Research groups that coat powders need to hold a small batch afloat in hot gas while a vapour deposits on each grain. They need a bench-top upright tube furnace with its own controls, gas valves and pressure gauge. One person loads it, runs stored heating curves, and changes the tube. The operator must be able to see the bed and reach the tube along its whole hot length. Gases are nitrogen, argon and methane. Pump, flow controllers and exhaust stand apart.

It works in an indoor laboratory, in runs of several hours, under IEC 61010-1. If the control fails, overheating must still be stopped. A tray for tools and sample vessels needs a level place on the machine.

| Item | Target or limit |
|---|---|
| Volume; factory cost | 150 a year; about USD 3,000 |
| Supply | 110 V, 15 A socket |
| Batch | 15 cm³ settled; heated length at least 150 mm |
| Temperature | 1,000 °C held, 1,200 °C at most; 10 °C/min |
| Tube (given) | quartz, 25 mm outside, 600 mm long |
| Gas lines (given) | 1/4 inch (6.35 mm) tube |
| Pressure | works to 0.2 bar gauge; never above 0.3 bar, even with a clogged bed; pumps down to 0.5 Pa |
| Space, everything open, without cord | 550 wide, 620 deep, 1,300 mm high |
| Mass | 40 kg |
| Stability | 70 N at the top of the frame, any direction |
| Misuse | 150 N down on any handle; 20 N m on any cover at the end of its travel; 50 N on any knob or gauge |
| Opening | heating stops before a gap of 10 mm |
| Grips | below 55 °C in a 25 °C room |
| Tray | 260 x 220 mm, 5 kg |

## Design

**Where the bed sits**

1. **Bed and hot zone.** A 25 mm tube with a 2 mm wall has a 21 mm bore, or 346 mm². A batch of 15 cm³ then lies 43 mm deep. I make the chamber 80 mm across and 200 mm long, and put the top of the porous quartz frit 22 mm below its middle. The settled bed is then centred in the heat.

**Fitting a tall furnace on a bench**

2. **Electrics underneath.** A 386 mm wide control base beside a 270 mm furnace would take 656 mm, and the limit is 550. So the furnace stands above the base on a rear column. Four 17 mm rests on the lid, 216 x 180 mm apart, carry the tray.

3. **Two halves, the front one a door.** A closed cylinder would be simpler, but it hides the bed. The front half swings 90° on two hinges. With 150 N on the handle, 282 mm from the hinge axis, and the hinges 168 mm apart, each hinge takes 150 x 282 / 168 = 250 N sideways, and the door's own weight adds to that. Its screws therefore go into 15 mm square steel posts, not into sheet. An eccentric groove in the latch draws the door shut.

4. **A closed column.** Two folded channels, 3 and 2 mm thick, make the column and the cable duct. Left unjoined, they would twist about 3° under 20 N m over the 354 mm between the hatches. Two welded webs close the section and bring that to about 0.01°.

5. **A heel and two foot bars against tipping.** With feet only under the base's corners, 170 mm from the middle, the machine would weigh 350 N. A push at the column's top, 1,025 mm up, would tip it sideways at 350 x 170 / 1,025 = 58 N, backward at about 32 N and, by estimate with the door open, at 61 N forward and 42 N toward the door. So the column's foot runs back as a heel with two feet, and two steel bars, 60 x 5 mm, carry four more. These stand 215 mm to the left and 262 mm to the right of the middle, the front pair 212 mm ahead of the tube's axis. With the bars the machine weighs 373 N, and its centre of mass lies by estimate at least 212 mm inside every tipping line, wherever the door stands: 373 x 212 / 1,025 = 77 N. Should one foot carry all the weight, 69 mm outside the base, its bar would bear 373 x 69 / 250 = 103 MPa. The heel also has a 9 mm hole for an M8 anchor.

**Getting to 1,000 °C from a wall socket**

6. **Fibre, not brick.** Eight coils of 1.4 mm FeCrAl wire in series give about 9.9 ohm hot: 110² / 9.9 = 1,220 W at 11.1 A. By estimate 500 W is lost at full heat, which leaves about 700 W. The two blocks fill 5.5 litres. In insulating brick of 0.8 kg/l they would take up to 730 W at 10 °C/min, with nothing in reserve; in fibre board of 0.35 kg/l, about 320 W. I choose alumina fibre board.

7. **Coils that cannot fall out.** Each coil is 7.8 mm across and lies in an 8 mm groove whose mouth to the chamber is 5 mm wide. It goes in from the back, and a cemented fibre strip closes the groove behind it.

8. **Two walls with air between.** Cooled by still air alone, 250 W over about 0.25 m² of housing would leave each half roughly 100 °C above the room. A 60 mm fan in each half blows between the inner and outer shells. A phenolic pad separates the handle from the door.

**Holding quartz without loading it**

9. **Seals outside the heat.** The collars end 117 mm below and 139 mm above the fibre blocks. Each squeezes two silicone O-rings of 4 mm cord to 3.1 mm, up to a metal stop. The tube stands on a PTFE ring and has 2 mm of end play. Both flanges are screwed to gusseted brackets, so a push on the gauge goes to the column.

10. **Relief below the frit.** A clogged bed traps pressure on the inlet side, so the relief valve sits there. Its spring presses with about 0.83 N on a 6.9 mm seal circle: 0.83 / 37.4 mm² = 0.022 MPa, or 0.22 bar. At its full 2.5 mm lift it needs 0.26 bar.

11. **Strong needles.** At the end of the long outlet knob, 50 N acts 46 mm from the 3.96 mm shank: 2,300 / 6.1 = 377 MPa, and somewhat more where the flat for the set screw begins. Annealed 304 would bend, so the needles are aged 17-4PH.

**Stopping the heat**

12. **Two switches and a separate limiter.** Two door switches lie in series behind 6 mm holes. They release after 2 mm of travel, 193 mm or more from the hinge, when the door's free edge has opened 3 mm. A limiter with its own thermocouple and no processor opens the contactor's circuit.

**Cost at 150 a year**

13. **No press tools for sheet.** Press tools at an assumed USD 60,000, written off over two years, would add USD 200 to each furnace. Housings, base and column are therefore laser-cut and folded. The four end caps share one outline, both flanges use the same cap and collar, and both valves the same needle and bonnet.

14. **1.5 mm housing sheet.** There is about 0.95 m² of it in the base and both halves. One millimetre more would add 7.5 kg and break the 40 kg limit.

**How the pieces are made**

- Housings and base: DC01 sheet, folded, welded at the corners and powder coated. This asks for bend reliefs and constant thickness.
- Column front and foot: S235, 3 mm.
- Foot bars: S235, 5 mm, laser-cut, tapped for the feet and powder coated.
- Gas parts: 304 bar, turned and milled, with short spigots that locate the TIG welds. The relief body is brass, and the needles are 17-4PH.
- Fibre blocks: sawn and routed, then grooved from the back.
- Tube: drawn quartz, shrunk onto the frit and fire-polished.
- Tube guards and vent strips: polished 304, 1 mm.

**Bought**

Screen, supply, breaker, contactor, relay, fans, thermocouples, switches, hinges, gauge, frit, inlet fitting, O-rings, feet and fasteners.

**Order of assembly**

1. Weld the base, column and caps, with their inserts; then coat them.
2. Bolt the column to the base; screw the foot bars under it; fit chassis, screen, button and breaker.
3. Build the fixed half and bolt it to the column; build the door and hang it.
4. Lay in the coils, cement the strips, weld the links, close the ends, connect the door's heater, and slide both in from the front.
5. Connect the fixed heater and fit the thermocouples through the rear window.
6. Fit the brackets, lower flange, inlet valve and relief valve.
7. Lower the tube from above; close the upper flange on it, then screw that to its bracket.
8. Fit the outlet valve, gauge and covers. Test earth, insulation and leaks.

**Check against the brief**

- Volume: met; apart from the small pressed ceramics and the heat sink's extruded profile, nothing needs dedicated tooling.
- Factory cost: not costed. Decision 13 serves it; a priced parts list with hours must be held against USD 3,000 before release.
- Supply: met, 11.3 A.
- Batch and heated length: met; 43 mm of bed in a 200 mm chamber, with coils 177 mm long.
- 1,000 °C, 1,200 °C and 10 °C/min: to be tested.
- Tube and gas lines: met, 25 x 600 and 6.35 mm.
- Pressure: lift at 0.22 and full opening at 0.26 bar are calculated; to be tested, as is 0.5 Pa.
- Space: met, about 526 x 554 x 1,168 mm with the door open, foot bars included.
- Mass: not shown; 38 kg is only 2 kg under the limit, and many bought units' weights are estimates. It has to be added up with wires and paint, and the first machine weighed.
- Stability: met by calculation when free-standing. 70 N asks for 70 x 1,025 / 373 = 192 mm between the centre of mass and every tipping line; by estimate there are at least 212 mm, or 77 N, with the door open or shut. A door thrown against its stop can lift the far feet. Before release, the 70 N push and a thrown door are to be tested; if the thrown door tips the machine, the door stop needs a damper; if the push does, the feet must stand further out.
- Misuse loads: to be tested.
- Opening: met, 3 mm.
- Grips: to be tested.
- Tray: size met, with about 100 mm free above the rests; load to be tested.
- Reach: met; the open door bares the tube along the whole chamber.
- View: only with the door open and the heat off, as the door has no window. Whether the bed must be seen while heated is still to be asked of the buyer.
- Loading and tube change by one person: to be tried; lifted straight out, the tube reaches about 1,600 mm above the bench.
- Overheating after a control failure: to be tested.
- Gases: leak tightness to be tested. Nothing in the model shuts off methane if the tube breaks or the power fails; a valve that closes without power, and is also tripped by a methane detector, has to be worked out.
- IEC 61010-1: to be tested.

Other trade-offs: the thermocouples end 2.5 mm outside the tube and can read low, by estimate 9 °C at 600 °C; the offset must be measured up to 1,200 °C. Nothing filters dust between bed and gauge; a filter has yet to be drawn. Corrosive gases are excluded. The controller's firmware, and with it the stored heating curves, is still to be written.

design.py (build123d, millimetres) builds the pieces and their assembly, and ends with product, the parts list, where each made piece names the folder of its shop programs. Its other words: bodies: what moves as one, the first standing still; joins: how the copies of a body hold; joints: a tree, each at 0 in the pose drawn; after: joints that move first; holds_by: the pair that keeps a setting, or hand, or load; stops: copies that meet at the end of a range; followers: pushed along until they touch; springs: their two ends; order: each copy with the way it comes from, and how far; show: about six seconds of the product at work; yearly: how many are made in a year; spec: the ratings, loads, sizes and flows of such a product; drives: what moves each axis; tools: tool points with their payload; harnesses: wires and cables with their ends, holds and runs, cut to length. Part 1 of 5:

FILE: design.py
"""Vertical split tube furnace for fluidized bed CVD: 110 V, 1.2 kW, 1200 C, quartz tube 25 x 600.

The tube's axis is the z axis, and the two halves of the furnace part in the plane y = 0.
"""
from math import cos, degrees, radians, sin, tan

from build123d import *


UP, DOWN, LEFT, RIGHT, FRONT, REAR = (0, 0, 1), (0, 0, -1), (-1, 0, 0), (1, 0, 0), (0, -1, 0), (0, 1, 0)

# ---------------------------------------------------------------- stock and holes
SHEET = 1.5  # painted steel; every inner bend radius but that of the base's nose is one thickness
THIN = 1.0  # stainless sheet
RELIEF_GAP = 0.8  # a bend ends so far from the corner of a tray
EDGE_BREAK = 0.3  # cut edges of sheet are brushed or tumbled to this radius, and drawn square
THREAD_RELIEF = 2
CLEAR = {3: 3.4, 4: 4.5, 5: 5.5, 6: 6.6}
CLINCH = {3: (4.2, 6.3, 1.5), 4: (5.4, 7.9, 2), 6: (8.7, 11, 4)}  # hole, body, height
WELD_NUT = (7, 10, 3.3, 0.7)  # DIN 929 M5: hole, across flats, height, pilot
BOLT_WASHER = (6.4, 11, 0.7)  # DIN 6798 M6: it locks the bolt, and bites through the paint to earth the column
STANDOFF = {3: 4.2, 4: 7.1}
GLAND_HOLE, CORD_HOLE, PLUG_HOLE = 16.4, 20.4, 16
BIG_GROMMET, SIGNAL_GROMMET, CABLE_GROMMET, LEAD_GROMMET = (25, 20), (20, 16), (20, 16), (16, 13)  # hole, bore
GROMMET_ROOM = (76, 36)
SIGNAL_X, POWER_X = -20, 20  # signals and heater wires have their own grommets into and out of the column

# ---------------------------------------------------------------- control base
BASE_W, BASE_REAR, BASE_FRONT = 386, 130, -188
FOOT_H, FOOT_D = 12, 26
WALL_TOP, BASE_TOP, LID_H, LID_PLAY = 179, 193, 13, 0.6
SLOPE, CHIN, NOSE_Z, NOSE_R = 13, 35, 32, 20
NOSE_Y = BASE_FRONT - (WALL_TOP - NOSE_Z) * tan(radians(SLOPE))
CHIN_Y = NOSE_Y + (NOSE_Z - FOOT_H) / tan(radians(CHIN))
BASE_MID = (BASE_REAR + BASE_FRONT) / 2
BASE_IN = BASE_W / 2 - SHEET
FLOOR = FOOT_H + SHEET
BASE_LINE = [(BASE_FRONT, WALL_TOP), (NOSE_Y, NOSE_Z, NOSE_R), (CHIN_Y, FOOT_H, 2 * SHEET), (BASE_REAR, FOOT_H, 2 * SHEET), (BASE_REAR, WALL_TOP)]
# One bar under the base's front and one, turned over, under its rear set four feet wide, so that 70 N at the column's top can't tip the machine
FOOT_BAR, FOOT_BAR_AT, FOOT_BAR_R = (505, 60, 5), (23.5, -22), 13
BAR_SEAT, BAR_SCREW_X, BAR_Y = FOOT_H - FOOT_BAR[2], (-170, 170), (-174, 114)
BAR_FOOT_X, BAR_FOOT_OUT, BAR_FOOT_GRIP = (-215, 262), 38, 3  # further to the right, where the door opens
BAR_SCREWS = [(x, y) for x in BAR_SCREW_X for y in BAR_Y]
BAR_FEET = [(x, y) for y in (BAR_Y[0] - BAR_FOOT_OUT, BAR_Y[1] + BAR_FOOT_OUT) for x in BAR_FOOT_X]
LID_SCREW_X, LID_SCREW_Y, LID_HOLE = 180, 144, 5
LID_SCREWS = [(i * LID_SCREW_X, BASE_MID + j * LID_SCREW_Y) for i in (-1, 1) for j in (-1, 1)]
LID_RAIL_L, LID_RAIL_W, LID_RAIL_H = 306, 22, 30
REST_STUDS = [(x, y) for x in (-108, 108) for y in (-112, 68)]
REST_D, REST_H, REST_SHANK = 15, 17, 9
# The sloped panel: x across, y up the slope, z toward the user; screen and button share its centre line.
PANEL_DROP = 68
PANEL = Plane((0, BASE_FRONT - PANEL_DROP * sin(radians(SLOPE)), WALL_TOP - PANEL_DROP * cos(radians(SLOPE))), (1, 0, 0), (0, -cos(radians(SLOPE)), sin(radians(SLOPE))))
SCREEN_X, BEZEL, DISPLAY = -42, (200, 126, 5), (155, 88)
SCREEN_BODY = (186, 112, 30)
SCREEN_SCREWS = [(x, y) for x in (-84, 84) for y in (-25, 25)]
BUTTON_X, BUTTON_THREAD, BUTTON_TRAVEL = 125, 25, 2
BREAKER_Y, BREAKER_Z, BREAKER_FACE, ROCKER = -20, 58.5, (68, 28), (46, 18)
BREAKER_BODY = (60, 23, 44)

BRACE_T, BRACE_W, BRACE_DEEP, BRACE_TOP = 3, 120, 90, 176
BRACE_TOE, BRACE_TIP, BRACE_NOTCH, BRACE_BAR_W = 20, 22, (10, 3), 30
CLAMP_L, CLAMP_REACH, CLAMP_X = 70, 23, SCREEN_BODY[0] / 2 + 5
CUSHION_W, CUSHION_T, CUSHION_SQUEEZE = 6, 3, 0.6
COLUMN_BOLTS = [(x, z) for x in (-38, 38) for z in (40, 160)]
BASE_WAY_Z = 105
CHASSIS_LIFT, CHASSIS_W, CHASSIS_Y, CHASSIS_R, CHASSIS_BAY = 8, 330, (-118, 96), 4, (BRACE_W + 12, BRACE_DEEP + 8)
CHASSIS_TOP = FOOT_H + CHASSIS_LIFT + SHEET
CHASSIS_POSTS = [(x, y) for x in (-155, 155) for y in (-106, 86)]
FLOOR_SLOT, FLOOR_SLOTS = (36, 4), [(12 * i, -146) for i in range(-11, 12)]  # the fan blows in over the heat sink, and the air leaves here
FAN_SIZE, SMALL_FAN_SIZE, FAN_BLADES, FAN_HOLE, FAN_SCREW_L = 80, 60, 7, 4.3, 12
FAN_DEEP = {FAN_SIZE: 25, SMALL_FAN_SIZE: 20}
FAN_SCREWS = {size: [(i * pitch / 2, j * pitch / 2) for i in (-1, 1) for j in (-1, 1)] for size, pitch in ((FAN_SIZE, 71.5), (SMALL_FAN_SIZE, 50))}
GRILLE_SLOT, GRILLE_BRIDGE, GRILLE_RINGS = 5.5, 5, {FAN_SIZE: (18, 26, 34), SMALL_FAN_SIZE: (17, 25)}
BASE_FAN = Plane((-112, BASE_REAR - SHEET, 75), (1, 0, 0), (0, -1, 0))
CORD_D, CORD_AT = 10.5, (155, 158)  # x, z on the rear wall
PLUG_AT, PLUG_BODY, PLUG_TAIL = (190, 280), (30, 28, 34), 26
BLADE, BLADE_PITCH, BLADE_Z, EARTH_PIN, EARTH_PIN_OFF = (1.5, 6.35, 16), 12.7, 5, (4.75, 20), 11.9  # NEMA 5-15P
EARTH_AT, LID_EARTH = [(150, 112), (30, 70), (160, -142)], (-90, -150)  # in the floor for the cord, the furnace and the lid; in the lid
RAIL_X, RAIL_Y, RAIL_L, RAIL_H = 76, -40, 170, 7.5  # top-hat rail TS 35, EN 60715
RAIL_SCREWS = [(RAIL_X + s * 79, RAIL_Y) for s in (-1, 1)]
RAIL_TOP = CHASSIS_TOP + RAIL_H
SUPPLY_X, CONTACTOR_X, FUSE_X, TERMINAL_X, END_CLAMP_X = 28, 72, 104, (123, 135.5), (7, 145)
# Units on the rail: width, length, height of the shoulders, height
SUPPLY, CONTACTOR, FUSE_HOLDER, TERMINAL, END_CLAMP = (35, 90, 30, 54), (36, 82, 44, 62), (18, 80, 40, 58), (12, 60, 30, 36), (6, 48, 16, 28)
ENTRY_Z, WIRE_PITCH, POLE_PITCH = 20, 6, 18
BOARD_AT, BOARD_SIZE, BOARD_LIFT = (-72, -68), (110, 80, 1.6), 10
BOARD_R, BOARD_HOLES = 2, [(i * 50, j * 35) for i in (-1, 0, 1) for j in (-1, 1)]
BOARD_POSTS = [(BOARD_AT[0] + x, BOARD_AT[1] + y) for x, y in BOARD_HOLES]
BOARD_Z = CHASSIS_TOP - SHEET + BOARD_LIFT
SINK_AT, SINK_W, SINK_L, SINK_H, SINK_FOOT = (-112, 54), 50, 76, 44, (74, 3)
SINK_WEB, SINK_TOP, FIN_T, FIN_Z = 10, 5, 2, range(9, 34, 6)
SINK_HOLES = [(s * 31, 0) for s in (-1, 1)]
SINK_SCREWS = [(SINK_AT[0] + x, SINK_AT[1] + y) for x, y in SINK_HOLES]
RELAY, RELAY_PITCH, RELAY_FOOT, RELAY_THREAD = (45, 58, 23), 47.6, 3, 11
RELAY_Z = CHASSIS_TOP + SINK_H
RELAY_TERMINALS = [(x, y) for y in (-22, 22) for x in (-14, 14)]  # load in front, input behind
TIE_MOUNT_H = 6

# ---------------------------------------------------------------- column and brackets
COLUMN_W, COLUMN_D, COLUMN_TOP = 120, 40, 1025
COLUMN_T, COLUMN_LEG, COLUMN_BACK_T, COLUMN_BACK_LEG = 3, 18, 2, 12
COLUMN_IN = COLUMN_W / 2 - COLUMN_T
COLUMN_WEB_Y, BRIDGE_L, BRIDGE_T, DRAIN_D = (7, 35), 52, 4, 4
# The column's foot plate runs on rearward as a heel with two feet; an M8 bolt between them may anchor it to the bench
HEEL_END, HEEL_H, HEEL_TAIL, ANCHOR_BOLT_HOLE = 125, 28, (30, 16), 9
HEEL_FOOT_Y = 110
HEEL_FEET = [(x, BASE_REAR + HEEL_FOOT_Y) for x in (-35, 35)]
COLUMN_END = COLUMN_TOP - COLUMN_T
COLUMN_MID = BASE_REAR + COLUMN_D / 2
COLUMN_CAP_SCREWS = [(x, COLUMN_MID) for x in (-18, 18)]
COLUMN_PLUG = (38, COLUMN_MID)
HATCH_W, HATCH_OPENING, HATCH_LAP, HATCH_R, HATCH_PITCH = 108, 92, 20, 6, 70
COLUMN_TIE_Z = (170, 500, 610)  # a hand reaches each through a hatch
BRACKET_T, BRACKET_H, BRACKET_NOSE, BRACKET_HOLE = 2.5, 60, 36, 42
BRACKET_SCREW_X, BRACKET_SLOT = 35, (31.5, 49)
LOWER_SCREW_Z, UPPER_SCREW_Z, SPARE_SCREW_Z = 422, 943, 360
BRACKET_NUTS = [(s * BRACKET_SCREW_X, z) for z in (LOWER_SCREW_Z, UPPER_SCREW_Z, SPARE_SCREW_Z) for s in (-1, 1)]

# ---------------------------------------------------------------- furnace halves
# A half's own frame: z = 0 at the middle of the hot zone, its open face toward -y.
ZONE_Z = 687
HALF_W, HALF_H, FACE, BACK, BEVEL = 270, 336, 4, BASE_REAR, 20
SIDE = HALF_W / 2
END = HALF_H / 2
CAP_H, CAP_BROW, SEAM, WINDOW, WINDOW_R = 36, 26.5, 1, 113.5, 4
SHELL_H = HALF_H - 2 * (CAP_H + SEAM)
HALF_LINE = [(SIDE, FACE), (SIDE, BACK - BEVEL), (SIDE - BEVEL, BACK), (BEVEL - SIDE, BACK), (-SIDE, BACK - BEVEL), (-SIDE, FACE)]
NOTCH_R, NOTCH_Y, NOTCH_SLOT, NOTCH_SLOT_Z = 34, FACE + 2 * SHEET, (9, 19, 1), 14.5
# Air holes: in the brows of the fixed half's caps (x, z), and in the sides of the door and its caps (y, z)
VENT_D, BROW_VENT_D = 3.5, 4.2
BROW_COLUMNS, BROW_ROWS = [43 + 8 * i for i in range(9)], (8.5, 16)
BROW_VENTS = [(s * x, z) for s in (-1, 1) for x in BROW_COLUMNS for z in BROW_ROWS]
CORNER_VENTS = [(s * x, z) for s in (-1, 1) for x in (119, 126) for z in (8.5, 15, 21.5)]
DOOR_VENTS = [(78.5 + 7.8 * i, 7.65 * j) for i in range(4) for j in range(-16, 17) if (i + j) % 2]
DOOR_CAP_VENTS = [(89.5 + 6.2 * i, 19.5 + 5.5 * j) for i in range(-2, 3) for j in range(-2, 3) if (i + j) % 2 == 0]
ROOF_SLOT, ROOF_SLOTS = (50, 4), [(s * (60 + 10 * i), 80) for s in (-1, 1) for i in range(5)]
POST, POST_THREAD = (15, 15, HALF_H - 2 * SHEET), 12
POST_X = SIDE - SHEET - POST[0] / 2
FRONT_POST_Y, BODY_POST_Y, DOOR_POST_X = 17, 100, 76
FRONT_POSTS = [(POST_X, FRONT_POST_Y, 0), (-POST_X, FRONT_POST_Y, 180)]  # x, y, turn
BODY_POSTS = [(POST_X, BODY_POST_Y, 0), (-POST_X, BODY_POST_Y, 180)]
DOOR_POSTS = [(s * DOOR_POST_X, BACK - SHEET - POST[0] / 2, 90) for s in (1, -1)]
SHELL_SCREW_Z = (-85, 85)
BODY_BOLTS = [(x, z) for x in (-38, 38) for z in (-150, 150)]
# Behind the upper hatch a window through column and shell lays open the heater's terminals and the thermocouples
SERVICE_WINDOW, SERVICE_Z = (76, 164, 8), -39
LOWER_HATCH, UPPER_HATCH = (115, 100), (ZONE_Z, HALF_H)  # middle and height of the opening
COLUMN_WAYS = [(x, BASE_WAY_Z) for x in (SIGNAL_X, POWER_X)]
SIGNAL_WAY, SIGNAL_D, SIGNAL_CLIP_AT = (-10, 19), 5, (-1, 92)  # the 24 V wires enter the bottom cap, and keep to its floor
# By estimate each half loses 250 W at 1150 C; its fan blows about 6 l/s between the walls, which the loss warms by 35 K
BODY_FAN, DOOR_FAN = Plane((-87, 93, SHEET - END)), Plane((-101, 68, SHEET - END))  # beside the blocks, in their own intake air
CABLE_D, CABLE_OUT, CLIP_AT, DOOR_GLAND = 8.5, (78, 76), (125, 72), (-98, 111)
HEATER_BUNDLE_D = 7.2
# The door cable ends in a porcelain block in each half: on the rear wall of the fixed one, and on the door's floor
PORCELAIN, PORCELAIN_PITCH, PORCELAIN_ENTRY = (34, 19, 15), 12, 7
PORCELAIN_HOLES = [(s * PORCELAIN_PITCH / 2, 0) for s in (-1, 1)]
BODY_PORCELAIN, DOOR_PORCELAIN = Plane((82, BACK - SHEET, -80), RIGHT, FRONT), Plane((-25, 109, SHEET - END), FRONT, UP)
FAN_LEAD_D, FAN_LEAD_OUT, FAN_LEAD_IN = 3.2, (72, 44), (-82, 21)
LEAD_CLIPS_AT = [(s * 114, 14) for s in (1, -1)]  # under the fixed half and under the door
CAP_EARTHS = [(100, 110), (56, 92)]  # in the floors of the fixed half and of the door
SHELL_EARTH = (60, -2)  # x, z on the rear wall that carries a porcelain block
FAN_PLUGS = [((-88, 57, 8), RIGHT), ((-63, 70, 8), FRONT)]  # on the same two floors: place, and the way from the fan
CLIP_W, CLIP_T = 10, 1.4
# Two door switches lie behind air holes on the latch's side, out of a finger's reach
SWITCH_X, SWITCH_Z, SWITCH_TRAVEL, SWITCH_HOLE = (-BROW_COLUMNS[4], -BROW_COLUMNS[1]), BROW_ROWS[0] - END, 2, 6
SWITCH_W, SWITCH_Y, SWITCH_TOP, PLUNGER_D = 22, (7, 25), 5, 6
SWITCH_HOLES = [(s * 7, 16) for s in (-1, 1)]
SWITCH_SCREWS = [(x + u, FACE + SHEET + y) for x in SWITCH_X for u, y in SWITCH_HOLES]
STRIKER = (3, 16)  # a pin in the door's brow works each switch
LUG_T, LUG_W, LUG_FOOT, LUG_H = 4, 14, 22, 40
# Chamber and heater
BLOCK_W, BLOCK_H, CHAMBER_D, CHAMBER_L, CHAMBER_R, THROAT_D = 150, 280, 80, 200, 6, 28
BLOCK_CORNER, BLOCK_EDGE = 5, 2
BLOCK_BACK, BLOCK_FLANK, FLANK_ANGLE = 90, 80, 60  # from the axis to its rear face and to its two flanks
STRIP_Y = FACE + SHEET
SHOULDER = STRIP_Y + THIN
STRIP_SCREW_X, STRIP_SCREW_Z = 102, 133
STRIP_SCREWS = [(i * STRIP_SCREW_X, j * STRIP_SCREW_Z) for j in (-1, 1) for i in (-1, 1)]
STRIP_SLOT, STRIP_SLOT_X, STRIP_PITCH, STRIP_SLOTS, STRIP_PLAY, STRIP_R = (20, 5.5), 101, 10.1, 25, 0.3, 2
GROOVE_ANGLES, MOUTH_W, GROOVE_L = (-60, -20, 20, 60), 5, 188
GROOVE_W, GROOVE_AT = 8, 43.5  # behind its lips a groove is as wide as the coil
# Eight coils in series: 9.9 m of 1.4 mm wire, with the links 9.9 ohm when hot
WIRE_D, COIL_R, COIL_PITCH, COIL_TURNS, COIL_AT, TAIL = 1.4, 3.2, 3, 58.5, 47, 23
COIL_END = COIL_PITCH * COIL_TURNS / 2
LINK_AT, LINK_D, LINK_ANGLES = 73, 2, (-40, 0, 40)
CHANNEL_R, CHANNEL_Y, CHANNEL_Z = 59, 18, 83
FILLER_T, FILLER_BACK, FILLER_GROOVE = BLOCK_H / 2 - CHANNEL_Z, BLOCK_BACK - 1, (5, 8)
CEMENT_GAP = 0.2  # comes off each side of a piece that is cemented into a groove
PACKING_W, PACKING_AT, FLANK_PACKING, BACK_PACKING = GROOVE_W - 2 * CEMENT_GAP, COIL_AT + GROOVE_W / 2, 28.5, 43
LEAD_D, LEAD_AT, LEAD_X, LEAD_END, LEAD_NOSE, LEAD_HOLE, LEAD_THREAD = 4, 67, 28, 108, 8, 1.5, 20
LEAD_Z = -COIL_END
CRADLE_BACK = BLOCK_BACK + THIN
EAR_X, EAR_H, FLANK_END, TAB_W, TAB_L, LEAD_WINDOW = STRIP_SCREW_X + 8, 14, 35, 60, 35, 18
INSULATOR, INSULATOR_R, INSULATOR_HOLES = (80, 30, 6), 5, (4.8, 3.6)
# One thermocouple for the controller, one for the limiter; each stands six diameters into the chamber, and ends 2.5 from the tube
PROBE_D, PROBE_HOLE, PROBE_TIP, PROBES = 4, 4.5, 15, [(0, 0), (0, 28)]
INSULATOR_STUDS = [(0, LEAD_Z + s * 9) for s in (-1, 1)]
SENSOR_PITCH = 24
CRADLE_STUDS = INSULATOR_STUDS + [(s * SENSOR_PITCH / 2, z) for _, z in PROBES for s in (-1, 1)]
CRADLE_EARTH = (0, -114)
COIL_PIN, COIL_PIN_T, COIL_PIN_Z = (MOUTH_W - 2 * CEMENT_GAP, 7, 2), 4, -46
ANCHOR_D, ANCHOR_L, ANCHOR_HOLES = 5, 8, [(-58, s * 122) for s in (-1, 1)]
# Door
HINGE_X, HINGE_Z, HINGE_L, HINGE_LEAF, KNUCKLE_D = SIDE + 7, (-84, 84), 80, 3, 13
HINGE_W, HINGE_PITCH, KNUCKLE_L = 56, 50, 54
STOP_H, STOP_PITCH, STOP_T, STOP_REACH = 84, 60, 4, 36
DOOR_OPEN, DOOR_MOST = 88.5, 90
GUARD_R, GUARD_FLAT, GUARD_H, GUARD_CORNER, GUARD_FOOT, GUARD_FOOT_Y = 69, 56, 130, 4, 16, (8, 52)  # the free leg swings 4.8 clear of the brackets' corners
GUARD_SLOT, GUARD_GROUPS = (30, 5), [53 * (k - 2.5) for k in range(6)]  # along the girth from the crown
GUARD_GROUP = ((-11, (-27, 27)), (0, (0,)), (11, (-27, 27)))  # five slots: aside, and up from the middle
GUARD_HOLE = (8, GUARD_H - 10)
GUARD_SCREWS = [(x, y) for x in (-60, 60) for y in (16, 46)]
KNOB_D, KNOB_H, KNOB_EDGE, KNOB_RECESS, KNOB_BORE = 36, 20, 2, 29, 8.1
ARM_W, ARM_L, ARM_H, ARM_EDGE, ARM_ROOT, ARM_RUN_OUT = 28, 41, 16, 6, 4.5, 21
LATCH_LIFT, LATCH_FLOOR, PIVOT_L, LATCH_WASHER = 1.6, 10, 16, (8.2, 28, 3)
FRICTION_DISC, DISC_KEY_HOLE = (8.2, 34, LATCH_LIFT), 4.2
LATCH_PIN, LATCH_PIN_R, PIN_SEAT, PIN_GROOVE_Z, KEEPER_GROOVE_Z = (4, 16), 12, (3.97, 11), 6, 8.5
PIN_GROOVE_W, PIN_GROOVE_ARC, KEEPER_GROOVE_ARC, KEEPER_DRAW, KEEPER_PLAY = 5, (92.3, 267.7), (-10, 40), 2, 0.2
KEEPER_GROOVE_R, KEEPER_FLARE = 2 * FRONT_POST_Y - KEEPER_DRAW / 2, 8  # the flare in degrees
KEEPER_D, KEEPER_H, KEEPER_COLLAR, KEEPER_SLOT, KEEPER_SHANK = 8, 8, (13, 1.2), 1.5, 10
HANDLE_X, HANDLE_W, HANDLE_Z, HANDLE_H, PAD_T = 100, 18, (30, 135), 22, 6
HANDLE_SCREW_Z, HANDLE_THREAD, HANDLE_EDGE, HANDLE_RAKE = (50, 124), 12, 2, 12
HANDLE_HOLLOW, HOLLOW_AT, HOLLOW = 4.5, (8.5, 86.5), (13, 72, 4)
PAD_TAIL, PAD_HORN, PAD_HORN_H, PAD_STEP_R = 42, 23, 12, 3.5
PAD_SEAT, PAD_RAMP = 3, (5, 2)  # its thickness under the handle; how far below the handle its ramp starts and ends

# ---------------------------------------------------------------- gas path
TUBE_D, TUBE_WALL, TUBE_L, TUBE_Z, TUBE_RIM = 25, 2, 600, 397, 0.6
FRIT_Z, FRIT_D, FRIT_T, FRIT_NECK = 661, 20.5, 4, 3
PORE_D, PORE_RINGS = 1.2, ((0, 1), (4, 6), (8, 12))
# A flange's own frame: z = 0 on the cap's outer face, z toward the furnace.
FLANGE_D, FLANGE_T, FLANGE_GAP, FLANGE_PCD = 62, 6, 1.5, 52
COLLAR_D, COLLAR_END = 41, 38
COLLAR_LEAD_IN, CAP_LEAD_IN = (1.5, 2.6), (0.5, 0.9)  # wide, long
TUBE_END, TUBE_PLAY = 5, 2  # the tube stands on the lower seat, and has room to grow under the upper one
SEAL_BORE, SEAL_START, SEAL_L, RING_L, RING_CONE = 34.4, 11.5, 11.3, 9, 3.6
SEAL_W, SEAL_MID = 3.1, SEAL_START + SEAL_L / 2  # cone, flat and tube squeeze each cord of 4 to this
FLANGE_HOLES = [(FLANGE_PCD / 2 * cos(radians(a)), FLANGE_PCD / 2 * sin(radians(a))) for a in range(0, 360, 60)]
FLANGE_SCREWS, COLLAR_SCREWS = FLANGE_HOLES[::2], FLANGE_HOLES[1::2]  # the second three hold the upper collar to its bracket
LOWER_FLANGE_Z, UPPER_FLANGE_Z = TUBE_Z - TUBE_END, TUBE_Z + TUBE_L + TUBE_PLAY + TUBE_END
BOSS_H, SPIGOT_D, SPIGOT_L = 2, 10, 3
GAS_BORE, INLET_BORE, STEM_BORE, CAP_BORE = 4, 5, 6, 8
TUBE_SEAT = (TUBE_D - 2 * TUBE_WALL - 2, TUBE_D + 1.1, 1)
RELIEF_Z, INLET_Z, INLET_BLOCK, INLET_BAR, NECK_D = 364, 331, (24, 16, 20), 28, 16
INLET_FACE, INLET_BOSS, VALVE_BAR = 17, 15.5, 38
OUTLET_Z, OUTLET_BLOCK, OUTLET_FACE, STEM_D = 1049.5, (20, 25), 17.5, 19
OUTLET_SHOULDER, OUTLET_BOSS, OUTLET_EDGE, STEM_COLLAR = 12, 17, 1, (22, 10)
STUB_X, STUB_L, STUB_D, STUB_BORE, STUB_SOCKET = 6, 24, 6.35, 4.35, 6.4
PORT_D, PORT_PITCH, PORT_L, PORT_THREAD, PORT_RECESS = 10, 1, 6, 9, (10.8, THREAD_RELIEF)  # M10 x 1 ports sealed by O-rings
PORT_MOUTH, LEAD_IN_ANGLE = 11.6, 30  # wider than the O-ring on its neck
# The inlet is a port M10 x 1 to ISO 9974-1, for a stud of 8 to ISO 9974-2 with its profile seal
INLET_TAPPED, INLET_DRILLED, FITTING_STUD, FITTING_SEAL, FITTING_GROOVE = 11, 12.5, 8, (8.4, 11.9, 1), (12.2, 0.8)
SEAT_AT, SEAT_D, SEAT_L = 14, 3, 4
TEE_AT, VALVE_AT = (z - LOWER_FLANGE_Z + BOSS_H for z in (RELIEF_Z, INLET_Z))
INLET_BORE_END = VALVE_AT + INLET_BORE / 2
HEX, BONNET_HEX, RELIEF_HEX = 14, 9, 11
BONNET_L, NEEDLE_L, NEEDLE_D, NEEDLE_PITCH, NEEDLE_LIFT = 18, 34, 5, 0.5, 2
PISTON_BORE, PISTON_END, PISTON_SEAL, SHANK_D, SHANK_FLAT = 6, 1.5, -2, 4, (1.5, 21)
PISTON_START, PISTON_GROOVE, CONE_L = -5, (3.6, 2), 4
BONNET_D, HUB_D, HUB_AT, GRUB_AT = 12, 15, 20, 24
WHEEL_D, WHEEL_Z, WHEEL_FLUTES = 35, (27, 42), (8, 20, 9)  # flutes: count, distance from the axis, diameter
GRIP_D, GRIP_Z, GRIP_FLUTES, GRIP_WIDEST, GRIP_SKIRT = 18.5, (13, 66), (6, 10.3, 4), (23, 48), 12.6
RELIEF_D, RELIEF_L, RELIEF_STEP = 16, 60, 42
RELIEF_BORE, RELIEF_THREAD, RELIEF_NOSE, RELIEF_CORE_L, RELIEF_WAY, RELIEF_VENT = 9, 12, 7.5, 11, 4.5, 5.5
RELIEF_SEAT, RELIEF_JOINT, RELIEF_FLOOR, RELIEF_LIFT = 14, 24, 46, 2.5
RELIEF_RECESS, RELIEF_MOUTH, RELIEF_TAPPED = 12.2, 12.8, 9.5  # the cap's recess squeezes an O-ring in the relief of the body's thread
RELIEF_THROAT, RELIEF_CONE = (6.2, 11), 30  # bore and floor before the seat; the seat's half angle
POPPET_NECK, POPPET_LIP, POPPET_GROOVE, POPPET_SPIGOT = (7.2, 7), (5.9, 0.7), (5, 1.3), (5.8, 2)  # diameter, length
POPPET_HOLE, POPPET_HOLE_AT, POPPET_FLOOR = 4, 18.5, 16
SPRING_AT = RELIEF_JOINT + RELIEF_CORE_L - RELIEF_LIFT
SPRING_WIRE, SPRING_D, SPRING_COILS, SPRING_FREE, SPRING_ROOM = 0.4, 6.8, 15, 28, 7.2
RP18, RP18_PITCH, RP18_CORE, RP18_DRILLED, RP18_TAPPED = 9.73, 0.907, 8.8, 12.5, 11  # Rp 1/8, ISO 7-1, which asks for 7.4 of full thread
FITTING_L = 30
SOCKET_D, SOCKET_H, GAUGE_Z, GAUGE_D, GAUGE_FRONT, GAUGE_REAR = 18, 17, 1127, 81, 26, 7.5
DIAL_AT = GAUGE_FRONT - 9
SOCKET_TOP = OUTLET_Z + OUTLET_BLOCK[1] / 2 + SOCKET_H
G14, G14_PITCH, G14_CORE, G14_L, G14_TAPPED = 13.16, 1.337, 11.8, 10, 12.9  # G1/4, ISO 228
GAUGE_WASHER = (5, 11.5, 5)  # squeezed from 6 until the dial faces forward
SOCKET_FLOOR = SOCKET_H - G14_L - GAUGE_WASHER[2]
LOW = (Align.CENTER, Align.CENTER, Align.MIN)


# ================================================================ sketch and feature helpers
def at_x(x):
    return Plane.YZ.offset(x)


def at_y(y):
    return Plane.XZ.offset(-y)


def at_z(z):
    return Plane.XY.offset(z)


def apart(pitch):
    return -pitch / 2, pitch / 2


def outline(plane, points):
    """A polygon; a third number rounds that corner."""
    with BuildSketch(plane) as s:
        Polygon(*[p[:2] for p in points], align=None)
        for p in points:
            if len(p) > 2:
                fillet(s.vertices().sort_by_distance((p[0], p[1], 0))[0], p[2])
    return s.sketch


def dots(plane, places, d):
    with BuildSketch(plane) as s:
        with Locations(*places):
            Circle(d / 2)
    return s.sketch


def slots(plane, places, length, width, turn=0):
    with BuildSketch(plane) as s:
        with Locations(*places):
            SlotOverall(length, width, rotation=turn)
    return s.sketch


def pads(plane, places, w, h, r=0):
    with BuildSketch(plane) as s:
        with Locations(*places):
            RectangleRounded(w, h, r) if r else Rectangle(w, h)
    return s.sketch


def hexagon(z, flats):
    with BuildSketch(at_z(z)) as s:
        RegularPolygon(flats / 2, 6, major_radius=False)
    return s.sketch


def folded(plane, line, t):
    """The section of a folded sheet. The metal lies left of the line; a third number is the line's radius there."""
    corners = [Vector(p[0], p[1]) for p in line]
    ways = [(b - a).normalized() for a, b in zip(corners, corners[1:])]
    near, far = [], []
    for p, corner, before, after in zip(line, corners, ways[:1] + ways, ways + ways[-1:]):
        across = corner + Vector(0, 0, 1).cross(before + after) * (t / (1 + before.dot(after)))
        turn = before.cross(after).Z
        radius = p[2] if len(p) > 2 else 2 * t if turn > 0 else t
        bent = abs(turn) > 1e-6
        near.append((corner.X, corner.Y, radius)[:2 + bent])
        far.append((across.X, across.Y, radius - t if turn > 0 else radius + t)[:2 + bent])
    return outline(plane, near + far[::-1])


def grow(sketch, amount, way=(0, 0, 1)):
    extrude(sketch, amount, dir=way)


def sink(sketch, amount, way=(0, 0, 1)):
    extrude(sketch, amount, dir=way, mode=Mode.SUBTRACT)


def pierce(sketch, reach=4):
    extrude(sketch, reach, both=True, mode=Mode.SUBTRACT)


def turn(points, mode=Mode.ADD, about=Plane.XY):
    """Revolves a profile of (radius, height) about the normal of a plane."""
    section = Plane(about.origin, about.x_dir, -about.y_dir)
    revolve(outline(section, points), Axis(about.origin, about.z_dir), mode=mode)


def brick(xs, ys, zs, mode=Mode.ADD):
    extrude(pads(at_z(min(zs)), [(sum(xs) / 2, sum(ys) / 2)], abs(xs[1] - xs[0]), abs(ys[1] - ys[0])), abs(zs[1] - zs[0]), mode=mode)


def tray(line, depths, t):
    """A plate on z = 0 to t with a wall folded up along each side of an anticlockwise outline (depth 0: no wall).
    Neighbouring walls meet at their inner edges."""
    # The corners are TIG welded and dressed; they are drawn as folded, without the bead
    corners = [Vector(*p) for p in line]
    ways = [(b - a).normalized() for a, b in zip(corners, corners[1:] + corners[:1])]
    inset = [2 * t * bool(d) for d in depths]
    bends = [c + (ways[k] * inset[k - 1] - ways[k - 1] * inset[k]) / ways[k - 1].cross(ways[k]).Z for k, c in enumerate(corners)]
    past = [t * tan(radians(ways[k - 1].get_angle(ways[k]) / 2)) - 0.2 if depths[k - 1] and depths[k] else 0 for k in range(len(line))]
    grow(outline(Plane.XY, [(p.X, p.Y) for p in bends]), t)
    for k, depth in enumerate(depths):
        if depth:
            n = (k + 1) % len(line)
            length = (bends[n] - bends[k]).length
            section = Plane(bends[k], Vector(0, 0, 1).cross(ways[k]), ways[k])
            edge = Plane(bends[k], ways[k], -section.x_dir)
            start, end = RELIEF_GAP * bool(past[k]), length - RELIEF_GAP * bool(past[n])
            revolve(pads(edge, [((start + end) / 2, t / 2)], end - start, t), Axis(bends[k] + (0, 0, 2 * t), -ways[k]), 90)
            grow(pads(section.offset(-past[k]), [(-1.5 * t, depth / 2 + t)], t, depth - 2 * t), length + past[k] + past[n], ways[k])


def grille(plane, size):
    """Rings of curved slots and four screw holes for a fan."""
    with BuildSketch(plane) as s:
        for r in GRILLE_RINGS[size]:
            gap = degrees((GRILLE_SLOT + GRILLE_BRIDGE) / 2 / r)
            for quarter in range(0, 360, 90):
                SlotArc(Edge.make_circle(r, start_angle=quarter + gap, end_angle=quarter + 90 - gap), GRILLE_SLOT)
        with Locations(*FAN_SCREWS[size]):
            Circle(CLEAR[5] / 2)
    return s.sketch


def screw_end(d, length, undercut=0.7):
    """The start of a turned profile: a thread of pitch 1 below z = 0, with its chamfer and its relief."""
    r = d / 2
    return [(0, -length), (r - 0.6, -length), (r, 0.6 - length), (r, -THREAD_RELIEF), (r - undercut, -THREAD_RELIEF), (r - undercut, 0)]


def flank_x(y):
    """Half the width of the chamber block at depth y."""
    return (BLOCK_FLANK - y * cos(radians(FLANK_ANGLE))) / sin(radians(FLANK_ANGLE))


def radial(angle, r=0, z=0):
    """A plane that faces outward from the tube's axis, so many degrees from +y toward -x."""
    way = Vector(-sin(radians(angle)), cos(radians(angle)))
    return Plane(way * r + (0, 0, z), Vector(0, 0, 1).cross(way), way)


# ================================================================ control base
def make_base_pan():
    """Sloped panel, nose, floor and rear wall in one fold."""
    with BuildPart() as p:
        extrude(folded(Plane.YZ, BASE_LINE, SHEET), BASE_IN, both=True)
        pierce(pads(PANEL, [(SCREEN_X, 0)], SCREEN_BODY[0] + 1, SCREEN_BODY[1] + 1, 1))
        pierce(dots(PANEL, [(BUTTON_X, 0)], BUTTON_THREAD + 0.3))
        # Floor and rear wall
        floor, rear = at_z(FOOT_H), at_y(BASE_REAR)
        pierce(dots(floor, BAR_SCREWS, CLINCH[4][0]))
        pierce(dots(floor, CHASSIS_POSTS, STANDOFF[4]))
        pierce(dots(floor, EARTH_AT, 4))
        pierce(slots(floor, FLOOR_SLOTS, *FLOOR_SLOT, 90))
        pierce(dots(rear, COLUMN_BOLTS, CLEAR[6]))
        pierce(slots(rear, [(0, BASE_WAY_Z)], *GROMMET_ROOM))
        pierce(dots(rear, [CORD_AT], CORD_HOLE))
        pierce(grille(BASE_FAN, FAN_SIZE))
    return p.part


def make_right_side():
    with BuildPart() as p:
        grow(outline(Plane.YZ, BASE_LINE), SHEET, (1, 0, 0))
    return p.part


def make_left_side():
    with BuildPart() as p:
        grow(outline(Plane.YZ, BASE_LINE), SHEET, (1, 0, 0))
        pierce(pads(Plane.YZ, [(BREAKER_Y, BREAKER_Z)], BREAKER_BODY[0] + 0.4, BREAKER_BODY[1] + 0.4))
    return p.part


def make_lid_rail():
    """An angle spot-welded inside each side, on which the lid lies"""
    with BuildPart() as p:
        extrude(folded(Plane.XZ, [(0, -LID_RAIL_H), (0, 0), (-LID_RAIL_W, 0)], SHEET), LID_RAIL_L / 2, both=True)
        pierce(dots(Plane.XY, [(LID_SCREW_X - BASE_IN, s * LID_SCREW_Y) for s in (-1, 1)], CLINCH[4][0]))
    return p.part


def make_base_lid():
    """Lies on its back: z = 0 is its outer face."""
    x, y0, y1 = BASE_W / 2 + LID_PLAY, BASE_FRONT, BASE_REAR - LID_PLAY
    with BuildPart() as p:
        tray([(-x, y0), (x, y0), (x, y1), (-x, y1)], [LID_H] * 4, SHEET)
        pierce(dots(Plane.XY, LID_SCREWS, LID_HOLE))
        pierce(dots(Plane.XY, [LID_EARTH], 4))  # the stud's head lies flush under the paint
        pierce(dots(Plane.XY, REST_STUDS, CLINCH[6][0]))
    return p.part


def make_rest_stud():
    r = REST_D / 2
    with BuildPart() as p:
        turn(screw_end(6, REST_SHANK) + [(r, 0), (r, REST_H, r - 1), (0, REST_H)])
    return p.part


def make_column_brace():
    """Takes the column's bolts, and leads its moment into the floor and the brace bar"""
    x, high = BRACE_W / 2, BRACE_TOP - FLOOR
    with BuildPart() as p:
        grow(folded(Plane.XY, [(x, -BRACE_DEEP), (x, 0), (-x, 0), (-x, -BRACE_DEEP)], BRACE_T), high)
        pierce(outline(Plane.YZ, [(-BRACE_DEEP, BRACE_TOE), (-BRACE_TIP, high), (-BRACE_DEEP, high)]), BRACE_W)
        brick((-x, x), (-BRACE_NOTCH[0], 0), (0, BRACE_NOTCH[1]), Mode.SUBTRACT)
        pierce(dots(Plane.XZ, [(u, z - FLOOR) for u, z in COLUMN_BOLTS], CLEAR[6]))
        pierce(slots(Plane.XZ, [(0, BASE_WAY_Z - FLOOR)], *GROMMET_ROOM))
    return p.part


def make_brace_bar():
    """Welded along the top of the rear wall, it carries the column's thrust to the two sides"""
    with BuildPart() as p:
        brick(apart(2 * (BASE_IN - SHEET)), (-BRACE_BAR_W, 0), (0, BRACE_T))
    return p.part


def make_foot_bar():
    """Sets two feet out beyond the base's sides; y = 0 is the line of the screws that hold it"""
    with BuildPart() as p:
        grow(pads(Plane.XY, [FOOT_BAR_AT], *FOOT_BAR[:2], FOOT_BAR_R), FOOT_BAR[2])
        pierce(dots(Plane.XY, [(x, 0) for x in BAR_SCREW_X], CLEAR[4]), FOOT_H)
        pierce(dots(Plane.XY, [(x, -BAR_FOOT_OUT) for x in BAR_FOOT_X], 4), FOOT_H)
    return p.part


def make_chassis_plate():
    """Carries the switchgear"""
    x, (y0, y1), bay = CHASSIS_W / 2, CHASSIS_Y, CHASSIS_BAY[0] / 2
    front = BASE_REAR - CHASSIS_BAY[1]
    corners = [(-x, y0), (x, y0), (x, y1), (bay, y1), (bay, front), (-bay, front), (-bay, y1), (-x, y1)]
    with BuildPart() as p:
        grow(outline(Plane.XY, [(*corner, CHASSIS_R) for corner in corners]), SHEET)
        pierce(dots(Plane.XY, CHASSIS_POSTS, CLEAR[4]))
        pierce(dots(Plane.XY, RAIL_SCREWS + SINK_SCREWS, CLINCH[4][0]))
        pierce(dots(Plane.XY, BOARD_POSTS, STANDOFF[3]))
    return p.part


def sink_section():
    """Foot, web, five pairs of fins and the table for the relay, with round roots and tips."""
    foot, web, tip, table = SINK_FOOT[0] / 2, SINK_WEB / 2, SINK_W / 2, SINK_H - SINK_TOP
    fins = [corner for z in FIN_Z for corner in ((web, z - FIN_T / 2, 1.5), (tip, z - FIN_T / 2, 0.8), (tip, z + FIN_T / 2, 0.8), (web, z + FIN_T / 2, 1.5))]
    right = [(foot, 0, 0.5), (foot, SINK_FOOT[1], 0.5), (web, SINK_FOOT[1], 1.5), *fins, (web, table, 1.5), (tip, table, 0.8), (tip, SINK_H, 0.8)]
    return right + [(-x, z, r) for x, z, r in right[::-1]]


def make_heat_sink():
    """A length of finned profile under the solid state relay, which sheds 13 W"""
    with BuildPart() as p:
        extrude(outline(Plane.XZ, sink_section()), SINK_L / 2, both=True)
        pierce(dots(Plane.XY, SINK_HOLES, CLEAR[4]))
        sink(dots(at_z(SINK_H), [(0, s * RELAY_PITCH / 2) for s in (-1, 1)], 4), RELAY_THREAD, DOWN)
    return p.part


def make_controller_board():
    """Thermocouple input, processor (its firmware is still to be written), relay and contactor outputs, RS-485 to the screen"""
    with BuildPart() as p:
        grow(pads(Plane.XY, [(0, 0)], *BOARD_SIZE[:2], BOARD_R), BOARD_SIZE[2])
        pierce(dots(Plane.XY, BOARD_HOLES, 3.2))
    return p.part


def make_screen_clamp():
    """Screwed to the screen's back, its edge presses on the panel through a rubber cushion"""
    x, z = CLAMP_X, -SCREEN_BODY[2] - SHEET
    with BuildPart() as p:
        extrude(folded(Plane.XZ, [(x - CLAMP_REACH, z), (x, z), (x, CUSHION_SQUEEZE - CUSHION_T - SHEET)], SHEET), CLAMP_L / 2, both=True)
        pierce(dots(at_z(z), SCREEN_SCREWS[2:], CLEAR[4]))
    return p.part


# ================================================================ column
def make_column():
    """The front channel; y = 0 is its face."""
    x = COLUMN_W / 2
    with BuildPart() as p:
        grow(folded(at_z(FOOT_H), [(-x, COLUMN_LEG), (-x, 0), (x, 0), (x, COLUMN_LEG)], COLUMN_T), COLUMN_END - FOOT_H)
        pierce(dots(Plane.XZ, BRACKET_NUTS, WELD_NUT[0]))
        # Bolt holes and cable ways
        pierce(dots(Plane.XZ, COLUMN_BOLTS, CLINCH[6][0]))
        pierce(dots(Plane.XZ, [(u, ZONE_Z + z) for u, z in BODY_BOLTS], CLEAR[6]))
        pierce(dots(Plane.XZ, COLUMN_WAYS, BIG_GROMMET[0]))
        pierce(dots(Plane.XZ, [(SIGNAL_WAY[0], ZONE_Z - END + SIGNAL_WAY[1])], SIGNAL_GROMMET[0] + 6))
        pierce(pads(Plane.XZ, [(0, ZONE_Z + SERVICE_Z)], *SERVICE_WINDOW))
    return p.part


def hatch_screws(middle, high):
    return [(x, middle + z) for z in apart(high + HATCH_LAP) for x in apart(HATCH_PITCH)]


def make_column_back():
    """The rear channel; a groove is left in each side between its leg and the front one's."""
    x, start, low = COLUMN_IN + COLUMN_BACK_T, COLUMN_D - COLUMN_BACK_LEG, FOOT_H + COLUMN_T
    with BuildPart() as p:
        grow(folded(at_z(low), [(x, start), (x, COLUMN_D), (-x, COLUMN_D), (-x, start)], COLUMN_BACK_T), COLUMN_END - low)
        # The section stays closed between base and furnace, where it carries the most
        for middle, high in (LOWER_HATCH, UPPER_HATCH):
            pierce(pads(at_y(COLUMN_D), [(0, middle)], HATCH_OPENING, high, HATCH_R))
            pierce(dots(at_y(COLUMN_D), hatch_screws(middle, high), CLINCH[4][0]))
    return p.part


def hatch(high):
    """Covers an opening in the column's back, through which it is bolted and wired"""
    with BuildPart() as p:
        grow(pads(Plane.XY, [(0, 0)], HATCH_W, high + 2 * HATCH_LAP, HATCH_R), SHEET)
        pierce(dots(Plane.XY, hatch_screws(0, high), CLEAR[4]))
    return p.part


def make_lower_hatch():
    return hatch(LOWER_HATCH[1])


def make_upper_hatch():
    return hatch(UPPER_HATCH[1])


def make_column_web():
    """The floor of a side groove, stitch-welded to both channels to close the section."""
    with BuildPart() as p:
        brick(apart(COLUMN_BACK_T), COLUMN_WEB_Y, (FOOT_H, COLUMN_END))
    return p.part


def make_column_bridge():
    """Welded across the column's mouth for the cap's screws"""
    with BuildPart() as p:
        brick(apart(BRIDGE_L), (COLUMN_T, COLUMN_D - COLUMN_BACK_T), (0, BRIDGE_T))
        pierce(dots(Plane.XY, [(x, y - BASE_REAR) for x, y in COLUMN_CAP_SCREWS], 4))
    return p.part


def make_column_foot():
    """Welded into the column's lower end and against its back, it shuts the cable duct and stands the column on the bench; the small hole drains the baths"""
    x, t = COLUMN_IN - COLUMN_BACK_T, COLUMN_T
    right = [(x, t, t), (x, COLUMN_D - t), (x - 2.5 * t, COLUMN_D - t), (x - 2.5 * t, COLUMN_D)]
    with BuildPart() as p:
        grow(outline(Plane.XY, right + [(-u, *rest) for u, *rest in right[::-1]]), t)
        grow(folded(at_y(COLUMN_D), [(-x, HEEL_H), (-x, 0), (x, 0), (x, HEEL_H)], t), HEEL_END - COLUMN_D, REAR)
        pierce(outline(Plane.YZ, [(HEEL_END - HEEL_TAIL[0], HEEL_H), (HEEL_END, HEEL_TAIL[1]), (HEEL_END, HEEL_H)]), COLUMN_W)
        pierce(dots(Plane.XY, [(0, COLUMN_D / 2)], DRAIN_D))
        pierce(dots(Plane.XY, [(u, HEEL_FOOT_Y) for u, _ in HEEL_FEET], CLINCH[4][0]))
        pierce(dots(Plane.XY, [(0, HEEL_FOOT_Y)], ANCHOR_BOLT_HOLE))
    return p.part

def make_column_cap():
    with BuildPart() as p:
        grow(pads(Plane.XY, [(0, 0)], COLUMN_W, COLUMN_D, 2 * COLUMN_T), COLUMN_T)
        pierce(dots(Plane.XY, [(x, 0) for x, _ in COLUMN_CAP_SCREWS], CLEAR[4]))
        pierce(dots(Plane.XY, [(COLUMN_PLUG[0], 0)], PLUG_HOLE))
    return p.part


def make_flange_bracket():
    """A shelf with its back and two gussets folded up; the origin is on the tube's axis."""
    x, t = COLUMN_W / 2, BRACKET_T
    with BuildPart() as p:
        tray([(-x, -BRACKET_NOSE), (x, -BRACKET_NOSE), (x, BASE_REAR), (-x, BASE_REAR)], [0, BRACKET_H, BRACKET_H, BRACKET_H], t)
        pierce(outline(Plane.YZ, [(-BRACKET_NOSE, 2 * t + 0.5), (BASE_REAR - 2 * t, BRACKET_H), (-BRACKET_NOSE, BRACKET_H)]), COLUMN_W)
        pierce(dots(Plane.XY, [(0, 0)], BRACKET_HOLE))
        pierce(dots(Plane.XY, FLANGE_HOLES, CLEAR[4]))
        low, high = BRACKET_SLOT
        pierce(slots(at_y(BASE_REAR), [(s * BRACKET_SCREW_X, (low + high) / 2) for s in (-1, 1)], high - low + CLEAR[5], CLEAR[5], 90))
    return p.part


# ================================================================ housings of the two halves
def shell_wall():
    extrude(folded(Plane.XY, [(WINDOW, FACE), *HALF_LINE, (-WINDOW, FACE)], SHEET), SHELL_H / 2, both=True)


def hinge_holes():
    return [(FRONT_POST_Y, z + s * HINGE_PITCH / 2) for z in HINGE_Z for s in (-1, 1)]


def stop_holes():
    return [(FRONT_POST_Y, s * STOP_PITCH / 2) for s in (-1, 1)]


def make_body_shell():
    with BuildPart() as p:
        shell_wall()
        pierce(dots(Plane.YZ, [(BODY_POST_Y, z) for z in SHELL_SCREW_Z], CLEAR[4]), HALF_W)
        pierce(dots(at_x(SIDE), hinge_holes() + stop_holes(), CLEAR[5]))
        pierce(dots(at_x(-SIDE), [(FRONT_POST_Y, 0)], CLEAR[6]))
        pierce(pads(at_y(BACK), [(0, SERVICE_Z)], *SERVICE_WINDOW))
        pierce(dots(BODY_PORCELAIN, PORCELAIN_HOLES, 3))
        pierce(dots(at_y(BACK), [SHELL_EARTH], 4))
    return p.part


def make_door_shell():
    with BuildPart() as p:
        shell_wall()
        pierce(dots(Plane.YZ, DOOR_VENTS, VENT_D), HALF_W)
        pierce(dots(at_y(BACK), [(x, z) for x, _, _ in DOOR_POSTS for z in SHELL_SCREW_Z] + [(HANDLE_X, z) for z in HANDLE_SCREW_Z], CLEAR[4]))
        pierce(dots(at_x(-SIDE), hinge_holes(), CLEAR[5]))
        pierce(dots(at_x(SIDE), [(FRONT_POST_Y, 0)], 6.2))
        pierce(dots(at_x(SIDE), [(FRONT_POST_Y, -LATCH_PIN_R)], CLEAR[LATCH_PIN[0]]))
    return p.part


def cap_tray():
    """An end cap on its back: z = 0 is its outer face."""
    tray(HALF_LINE, [CAP_H] * 6, SHEET)
    pierce(pads(at_y(FACE), [(0, CAP_BROW + CAP_H / 2)], 2 * WINDOW, CAP_H, WINDOW_R))
    sink(dots(Plane.XY, [(0, NOTCH_Y)], 2 * (NOTCH_R + SHEET)), CAP_H)
    brick((-NOTCH_R - SHEET, NOTCH_R + SHEET), (0, NOTCH_Y), (0, CAP_H), Mode.SUBTRACT)


def body_cap():
    cap_tray()
    pierce(dots(at_y(FACE), BROW_VENTS, BROW_VENT_D), 2)
    pierce(dots(at_y(FACE), CORNER_VENTS, VENT_D), 2)
    pierce(dots(Plane.XY, [q[:2] for q in FRONT_POSTS + BODY_POSTS], CLEAR[4]), 2)
    pierce(dots(at_y(BACK), [(x, END - z) for x, z in BODY_BOLTS if z > 0], CLINCH[6][0]))


def make_body_top_cap():
    with BuildPart() as p:
        body_cap()
        pierce(slots(Plane.XY, ROOF_SLOTS, *ROOF_SLOT, 90))
    return p.part


def make_body_bottom_cap():
    with BuildPart() as p:
        body_cap()
        # Fan, the way in from the column, the two cables to the door, door switches and earth stud
        pierce(grille(BODY_FAN.offset(END), SMALL_FAN_SIZE))
        pierce(dots(at_y(BACK), [SIGNAL_WAY], SIGNAL_GROMMET[0]))
        pierce(dots(Plane.XY, [CABLE_OUT], CABLE_GROMMET[0]))
        pierce(dots(Plane.XY, [FAN_LEAD_OUT], LEAD_GROMMET[0]))
        pierce(dots(Plane.XY, [CLIP_AT, SIGNAL_CLIP_AT, LEAD_CLIPS_AT[0]], CLINCH[4][0]))
        pierce(dots(Plane.XY, SWITCH_SCREWS, CLEAR[3]))
        pierce(dots(at_y(FACE), [(x, SWITCH_Z + END) for x in SWITCH_X], SWITCH_HOLE), 2)
        pierce(dots(Plane.XY, [CAP_EARTHS[0]], 4))
    return p.part


def door_cap():
    cap_tray()
    pierce(dots(Plane.YZ, DOOR_CAP_VENTS, VENT_D), HALF_W)
    pierce(dots(Plane.XY, [q[:2] for q in FRONT_POSTS + DOOR_POSTS], CLEAR[4]), 2)
    pierce(dots(Plane.XY, GUARD_SCREWS, CLINCH[4][0]))
    pierce(dots(Plane.XY, [DOOR_GLAND], GLAND_HOLE))


def make_door_cap():
    """The upper one; its cable hole is plugged."""
    with BuildPart() as p:
        door_cap()
    return p.part


def make_door_bottom_cap():
    with BuildPart() as p:
        door_cap()
        # Fan, its lead, strikers, and the studs for porcelain block and earth
        pierce(dots(at_y(FACE), [(-x, SWITCH_Z + END) for x in SWITCH_X], STRIKER[0]), 2)
        pierce(dots(DOOR_PORCELAIN.offset(END), PORCELAIN_HOLES, 3))
        pierce(grille(DOOR_FAN.offset(END), SMALL_FAN_SIZE))
        pierce(dots(Plane.XY, [FAN_LEAD_IN], LEAD_GROMMET[0]))
        pierce(dots(Plane.XY, [LEAD_CLIPS_AT[1]], CLINCH[4][0]))
        pierce(dots(Plane.XY, [CAP_EARTHS[1]], 4))
    return p.part


def make_notch_wall():
    """Lines the notch in an end cap through which the tube passes."""
    r = NOTCH_R + SHEET
    with BuildPart() as p:
        Cylinder(r, CAP_BROW, align=LOW)
        brick((-r, r), (-r, 0), (0, CAP_BROW), Mode.SUBTRACT)
        brick((-r, r), (-2 * SHEET, 0), (0, CAP_BROW))
        Cylinder(NOTCH_R, CAP_BROW, align=LOW, mode=Mode.SUBTRACT)
        brick((-NOTCH_R, NOTCH_R), (-r, 0), (0, CAP_BROW), Mode.SUBTRACT)
        pierce(pads(at_y(NOTCH_R), [(0, NOTCH_SLOT_Z)], *NOTCH_SLOT))
    return p.part


def make_cap_lug():
    """Welded into an end cap; it carries the heater, and the push of the shut door"""
    with BuildPart() as p:
        extrude(folded(Plane.YZ, [(0, LUG_H), (0, 0), (LUG_FOOT, 0)], LUG_T), LUG_W / 2, both=True)
        pierce(dots(Plane.XZ, [(0, END - SHEET - STRIP_SCREW_Z)], 4))
    return p.part


def post_bar():
    """A square bar between the end caps; +x lies on the shell, and there the ends clear the caps' bends."""
    x, z, c = POST[0] / 2, POST[2] / 2, SHEET
    extrude(outline(Plane.XZ, [(-x, -z), (x - c, -z), (x, c - z), (x, z - c), (x - c, z), (-x, z)]), POST[1] / 2, both=True)
    for end in (-z, z):
        pierce(dots(at_z(end), [(0, 0)], 4), POST_THREAD)


def make_front_post():
    """Takes hinges and stop on one side of the furnace, latch or keeper on the other"""
    with BuildPart() as p:
        post_bar()
        pierce(dots(Plane.YZ, [(0, z) for _, z in hinge_holes() + stop_holes()], 5), POST[0])
        pierce(dots(Plane.YZ, [(0, 0)], 6), POST[0])
        sink(dots(at_x(POST[0] / 2), [(0, -LATCH_PIN_R)], PIN_SEAT[0]), PIN_SEAT[1], LEFT)
    return p.part


def make_rear_post():
    """Holds the shell between the caps"""
    with BuildPart() as p:
        post_bar()
        pierce(dots(Plane.YZ, [(0, z) for z in SHELL_SCREW_Z], 4), POST[0])
    return p.part


def make_door_stop():
    reach = HINGE_X - SIDE
    with BuildPart() as p:
        extrude(folded(Plane.XY, [(0, HINGE_W / 2), (0, -reach), (STOP_REACH, -reach)], STOP_T), STOP_H / 2, both=True)
        pierce(dots(Plane.YZ, stop_holes(), CLEAR[5]))
    return p.part
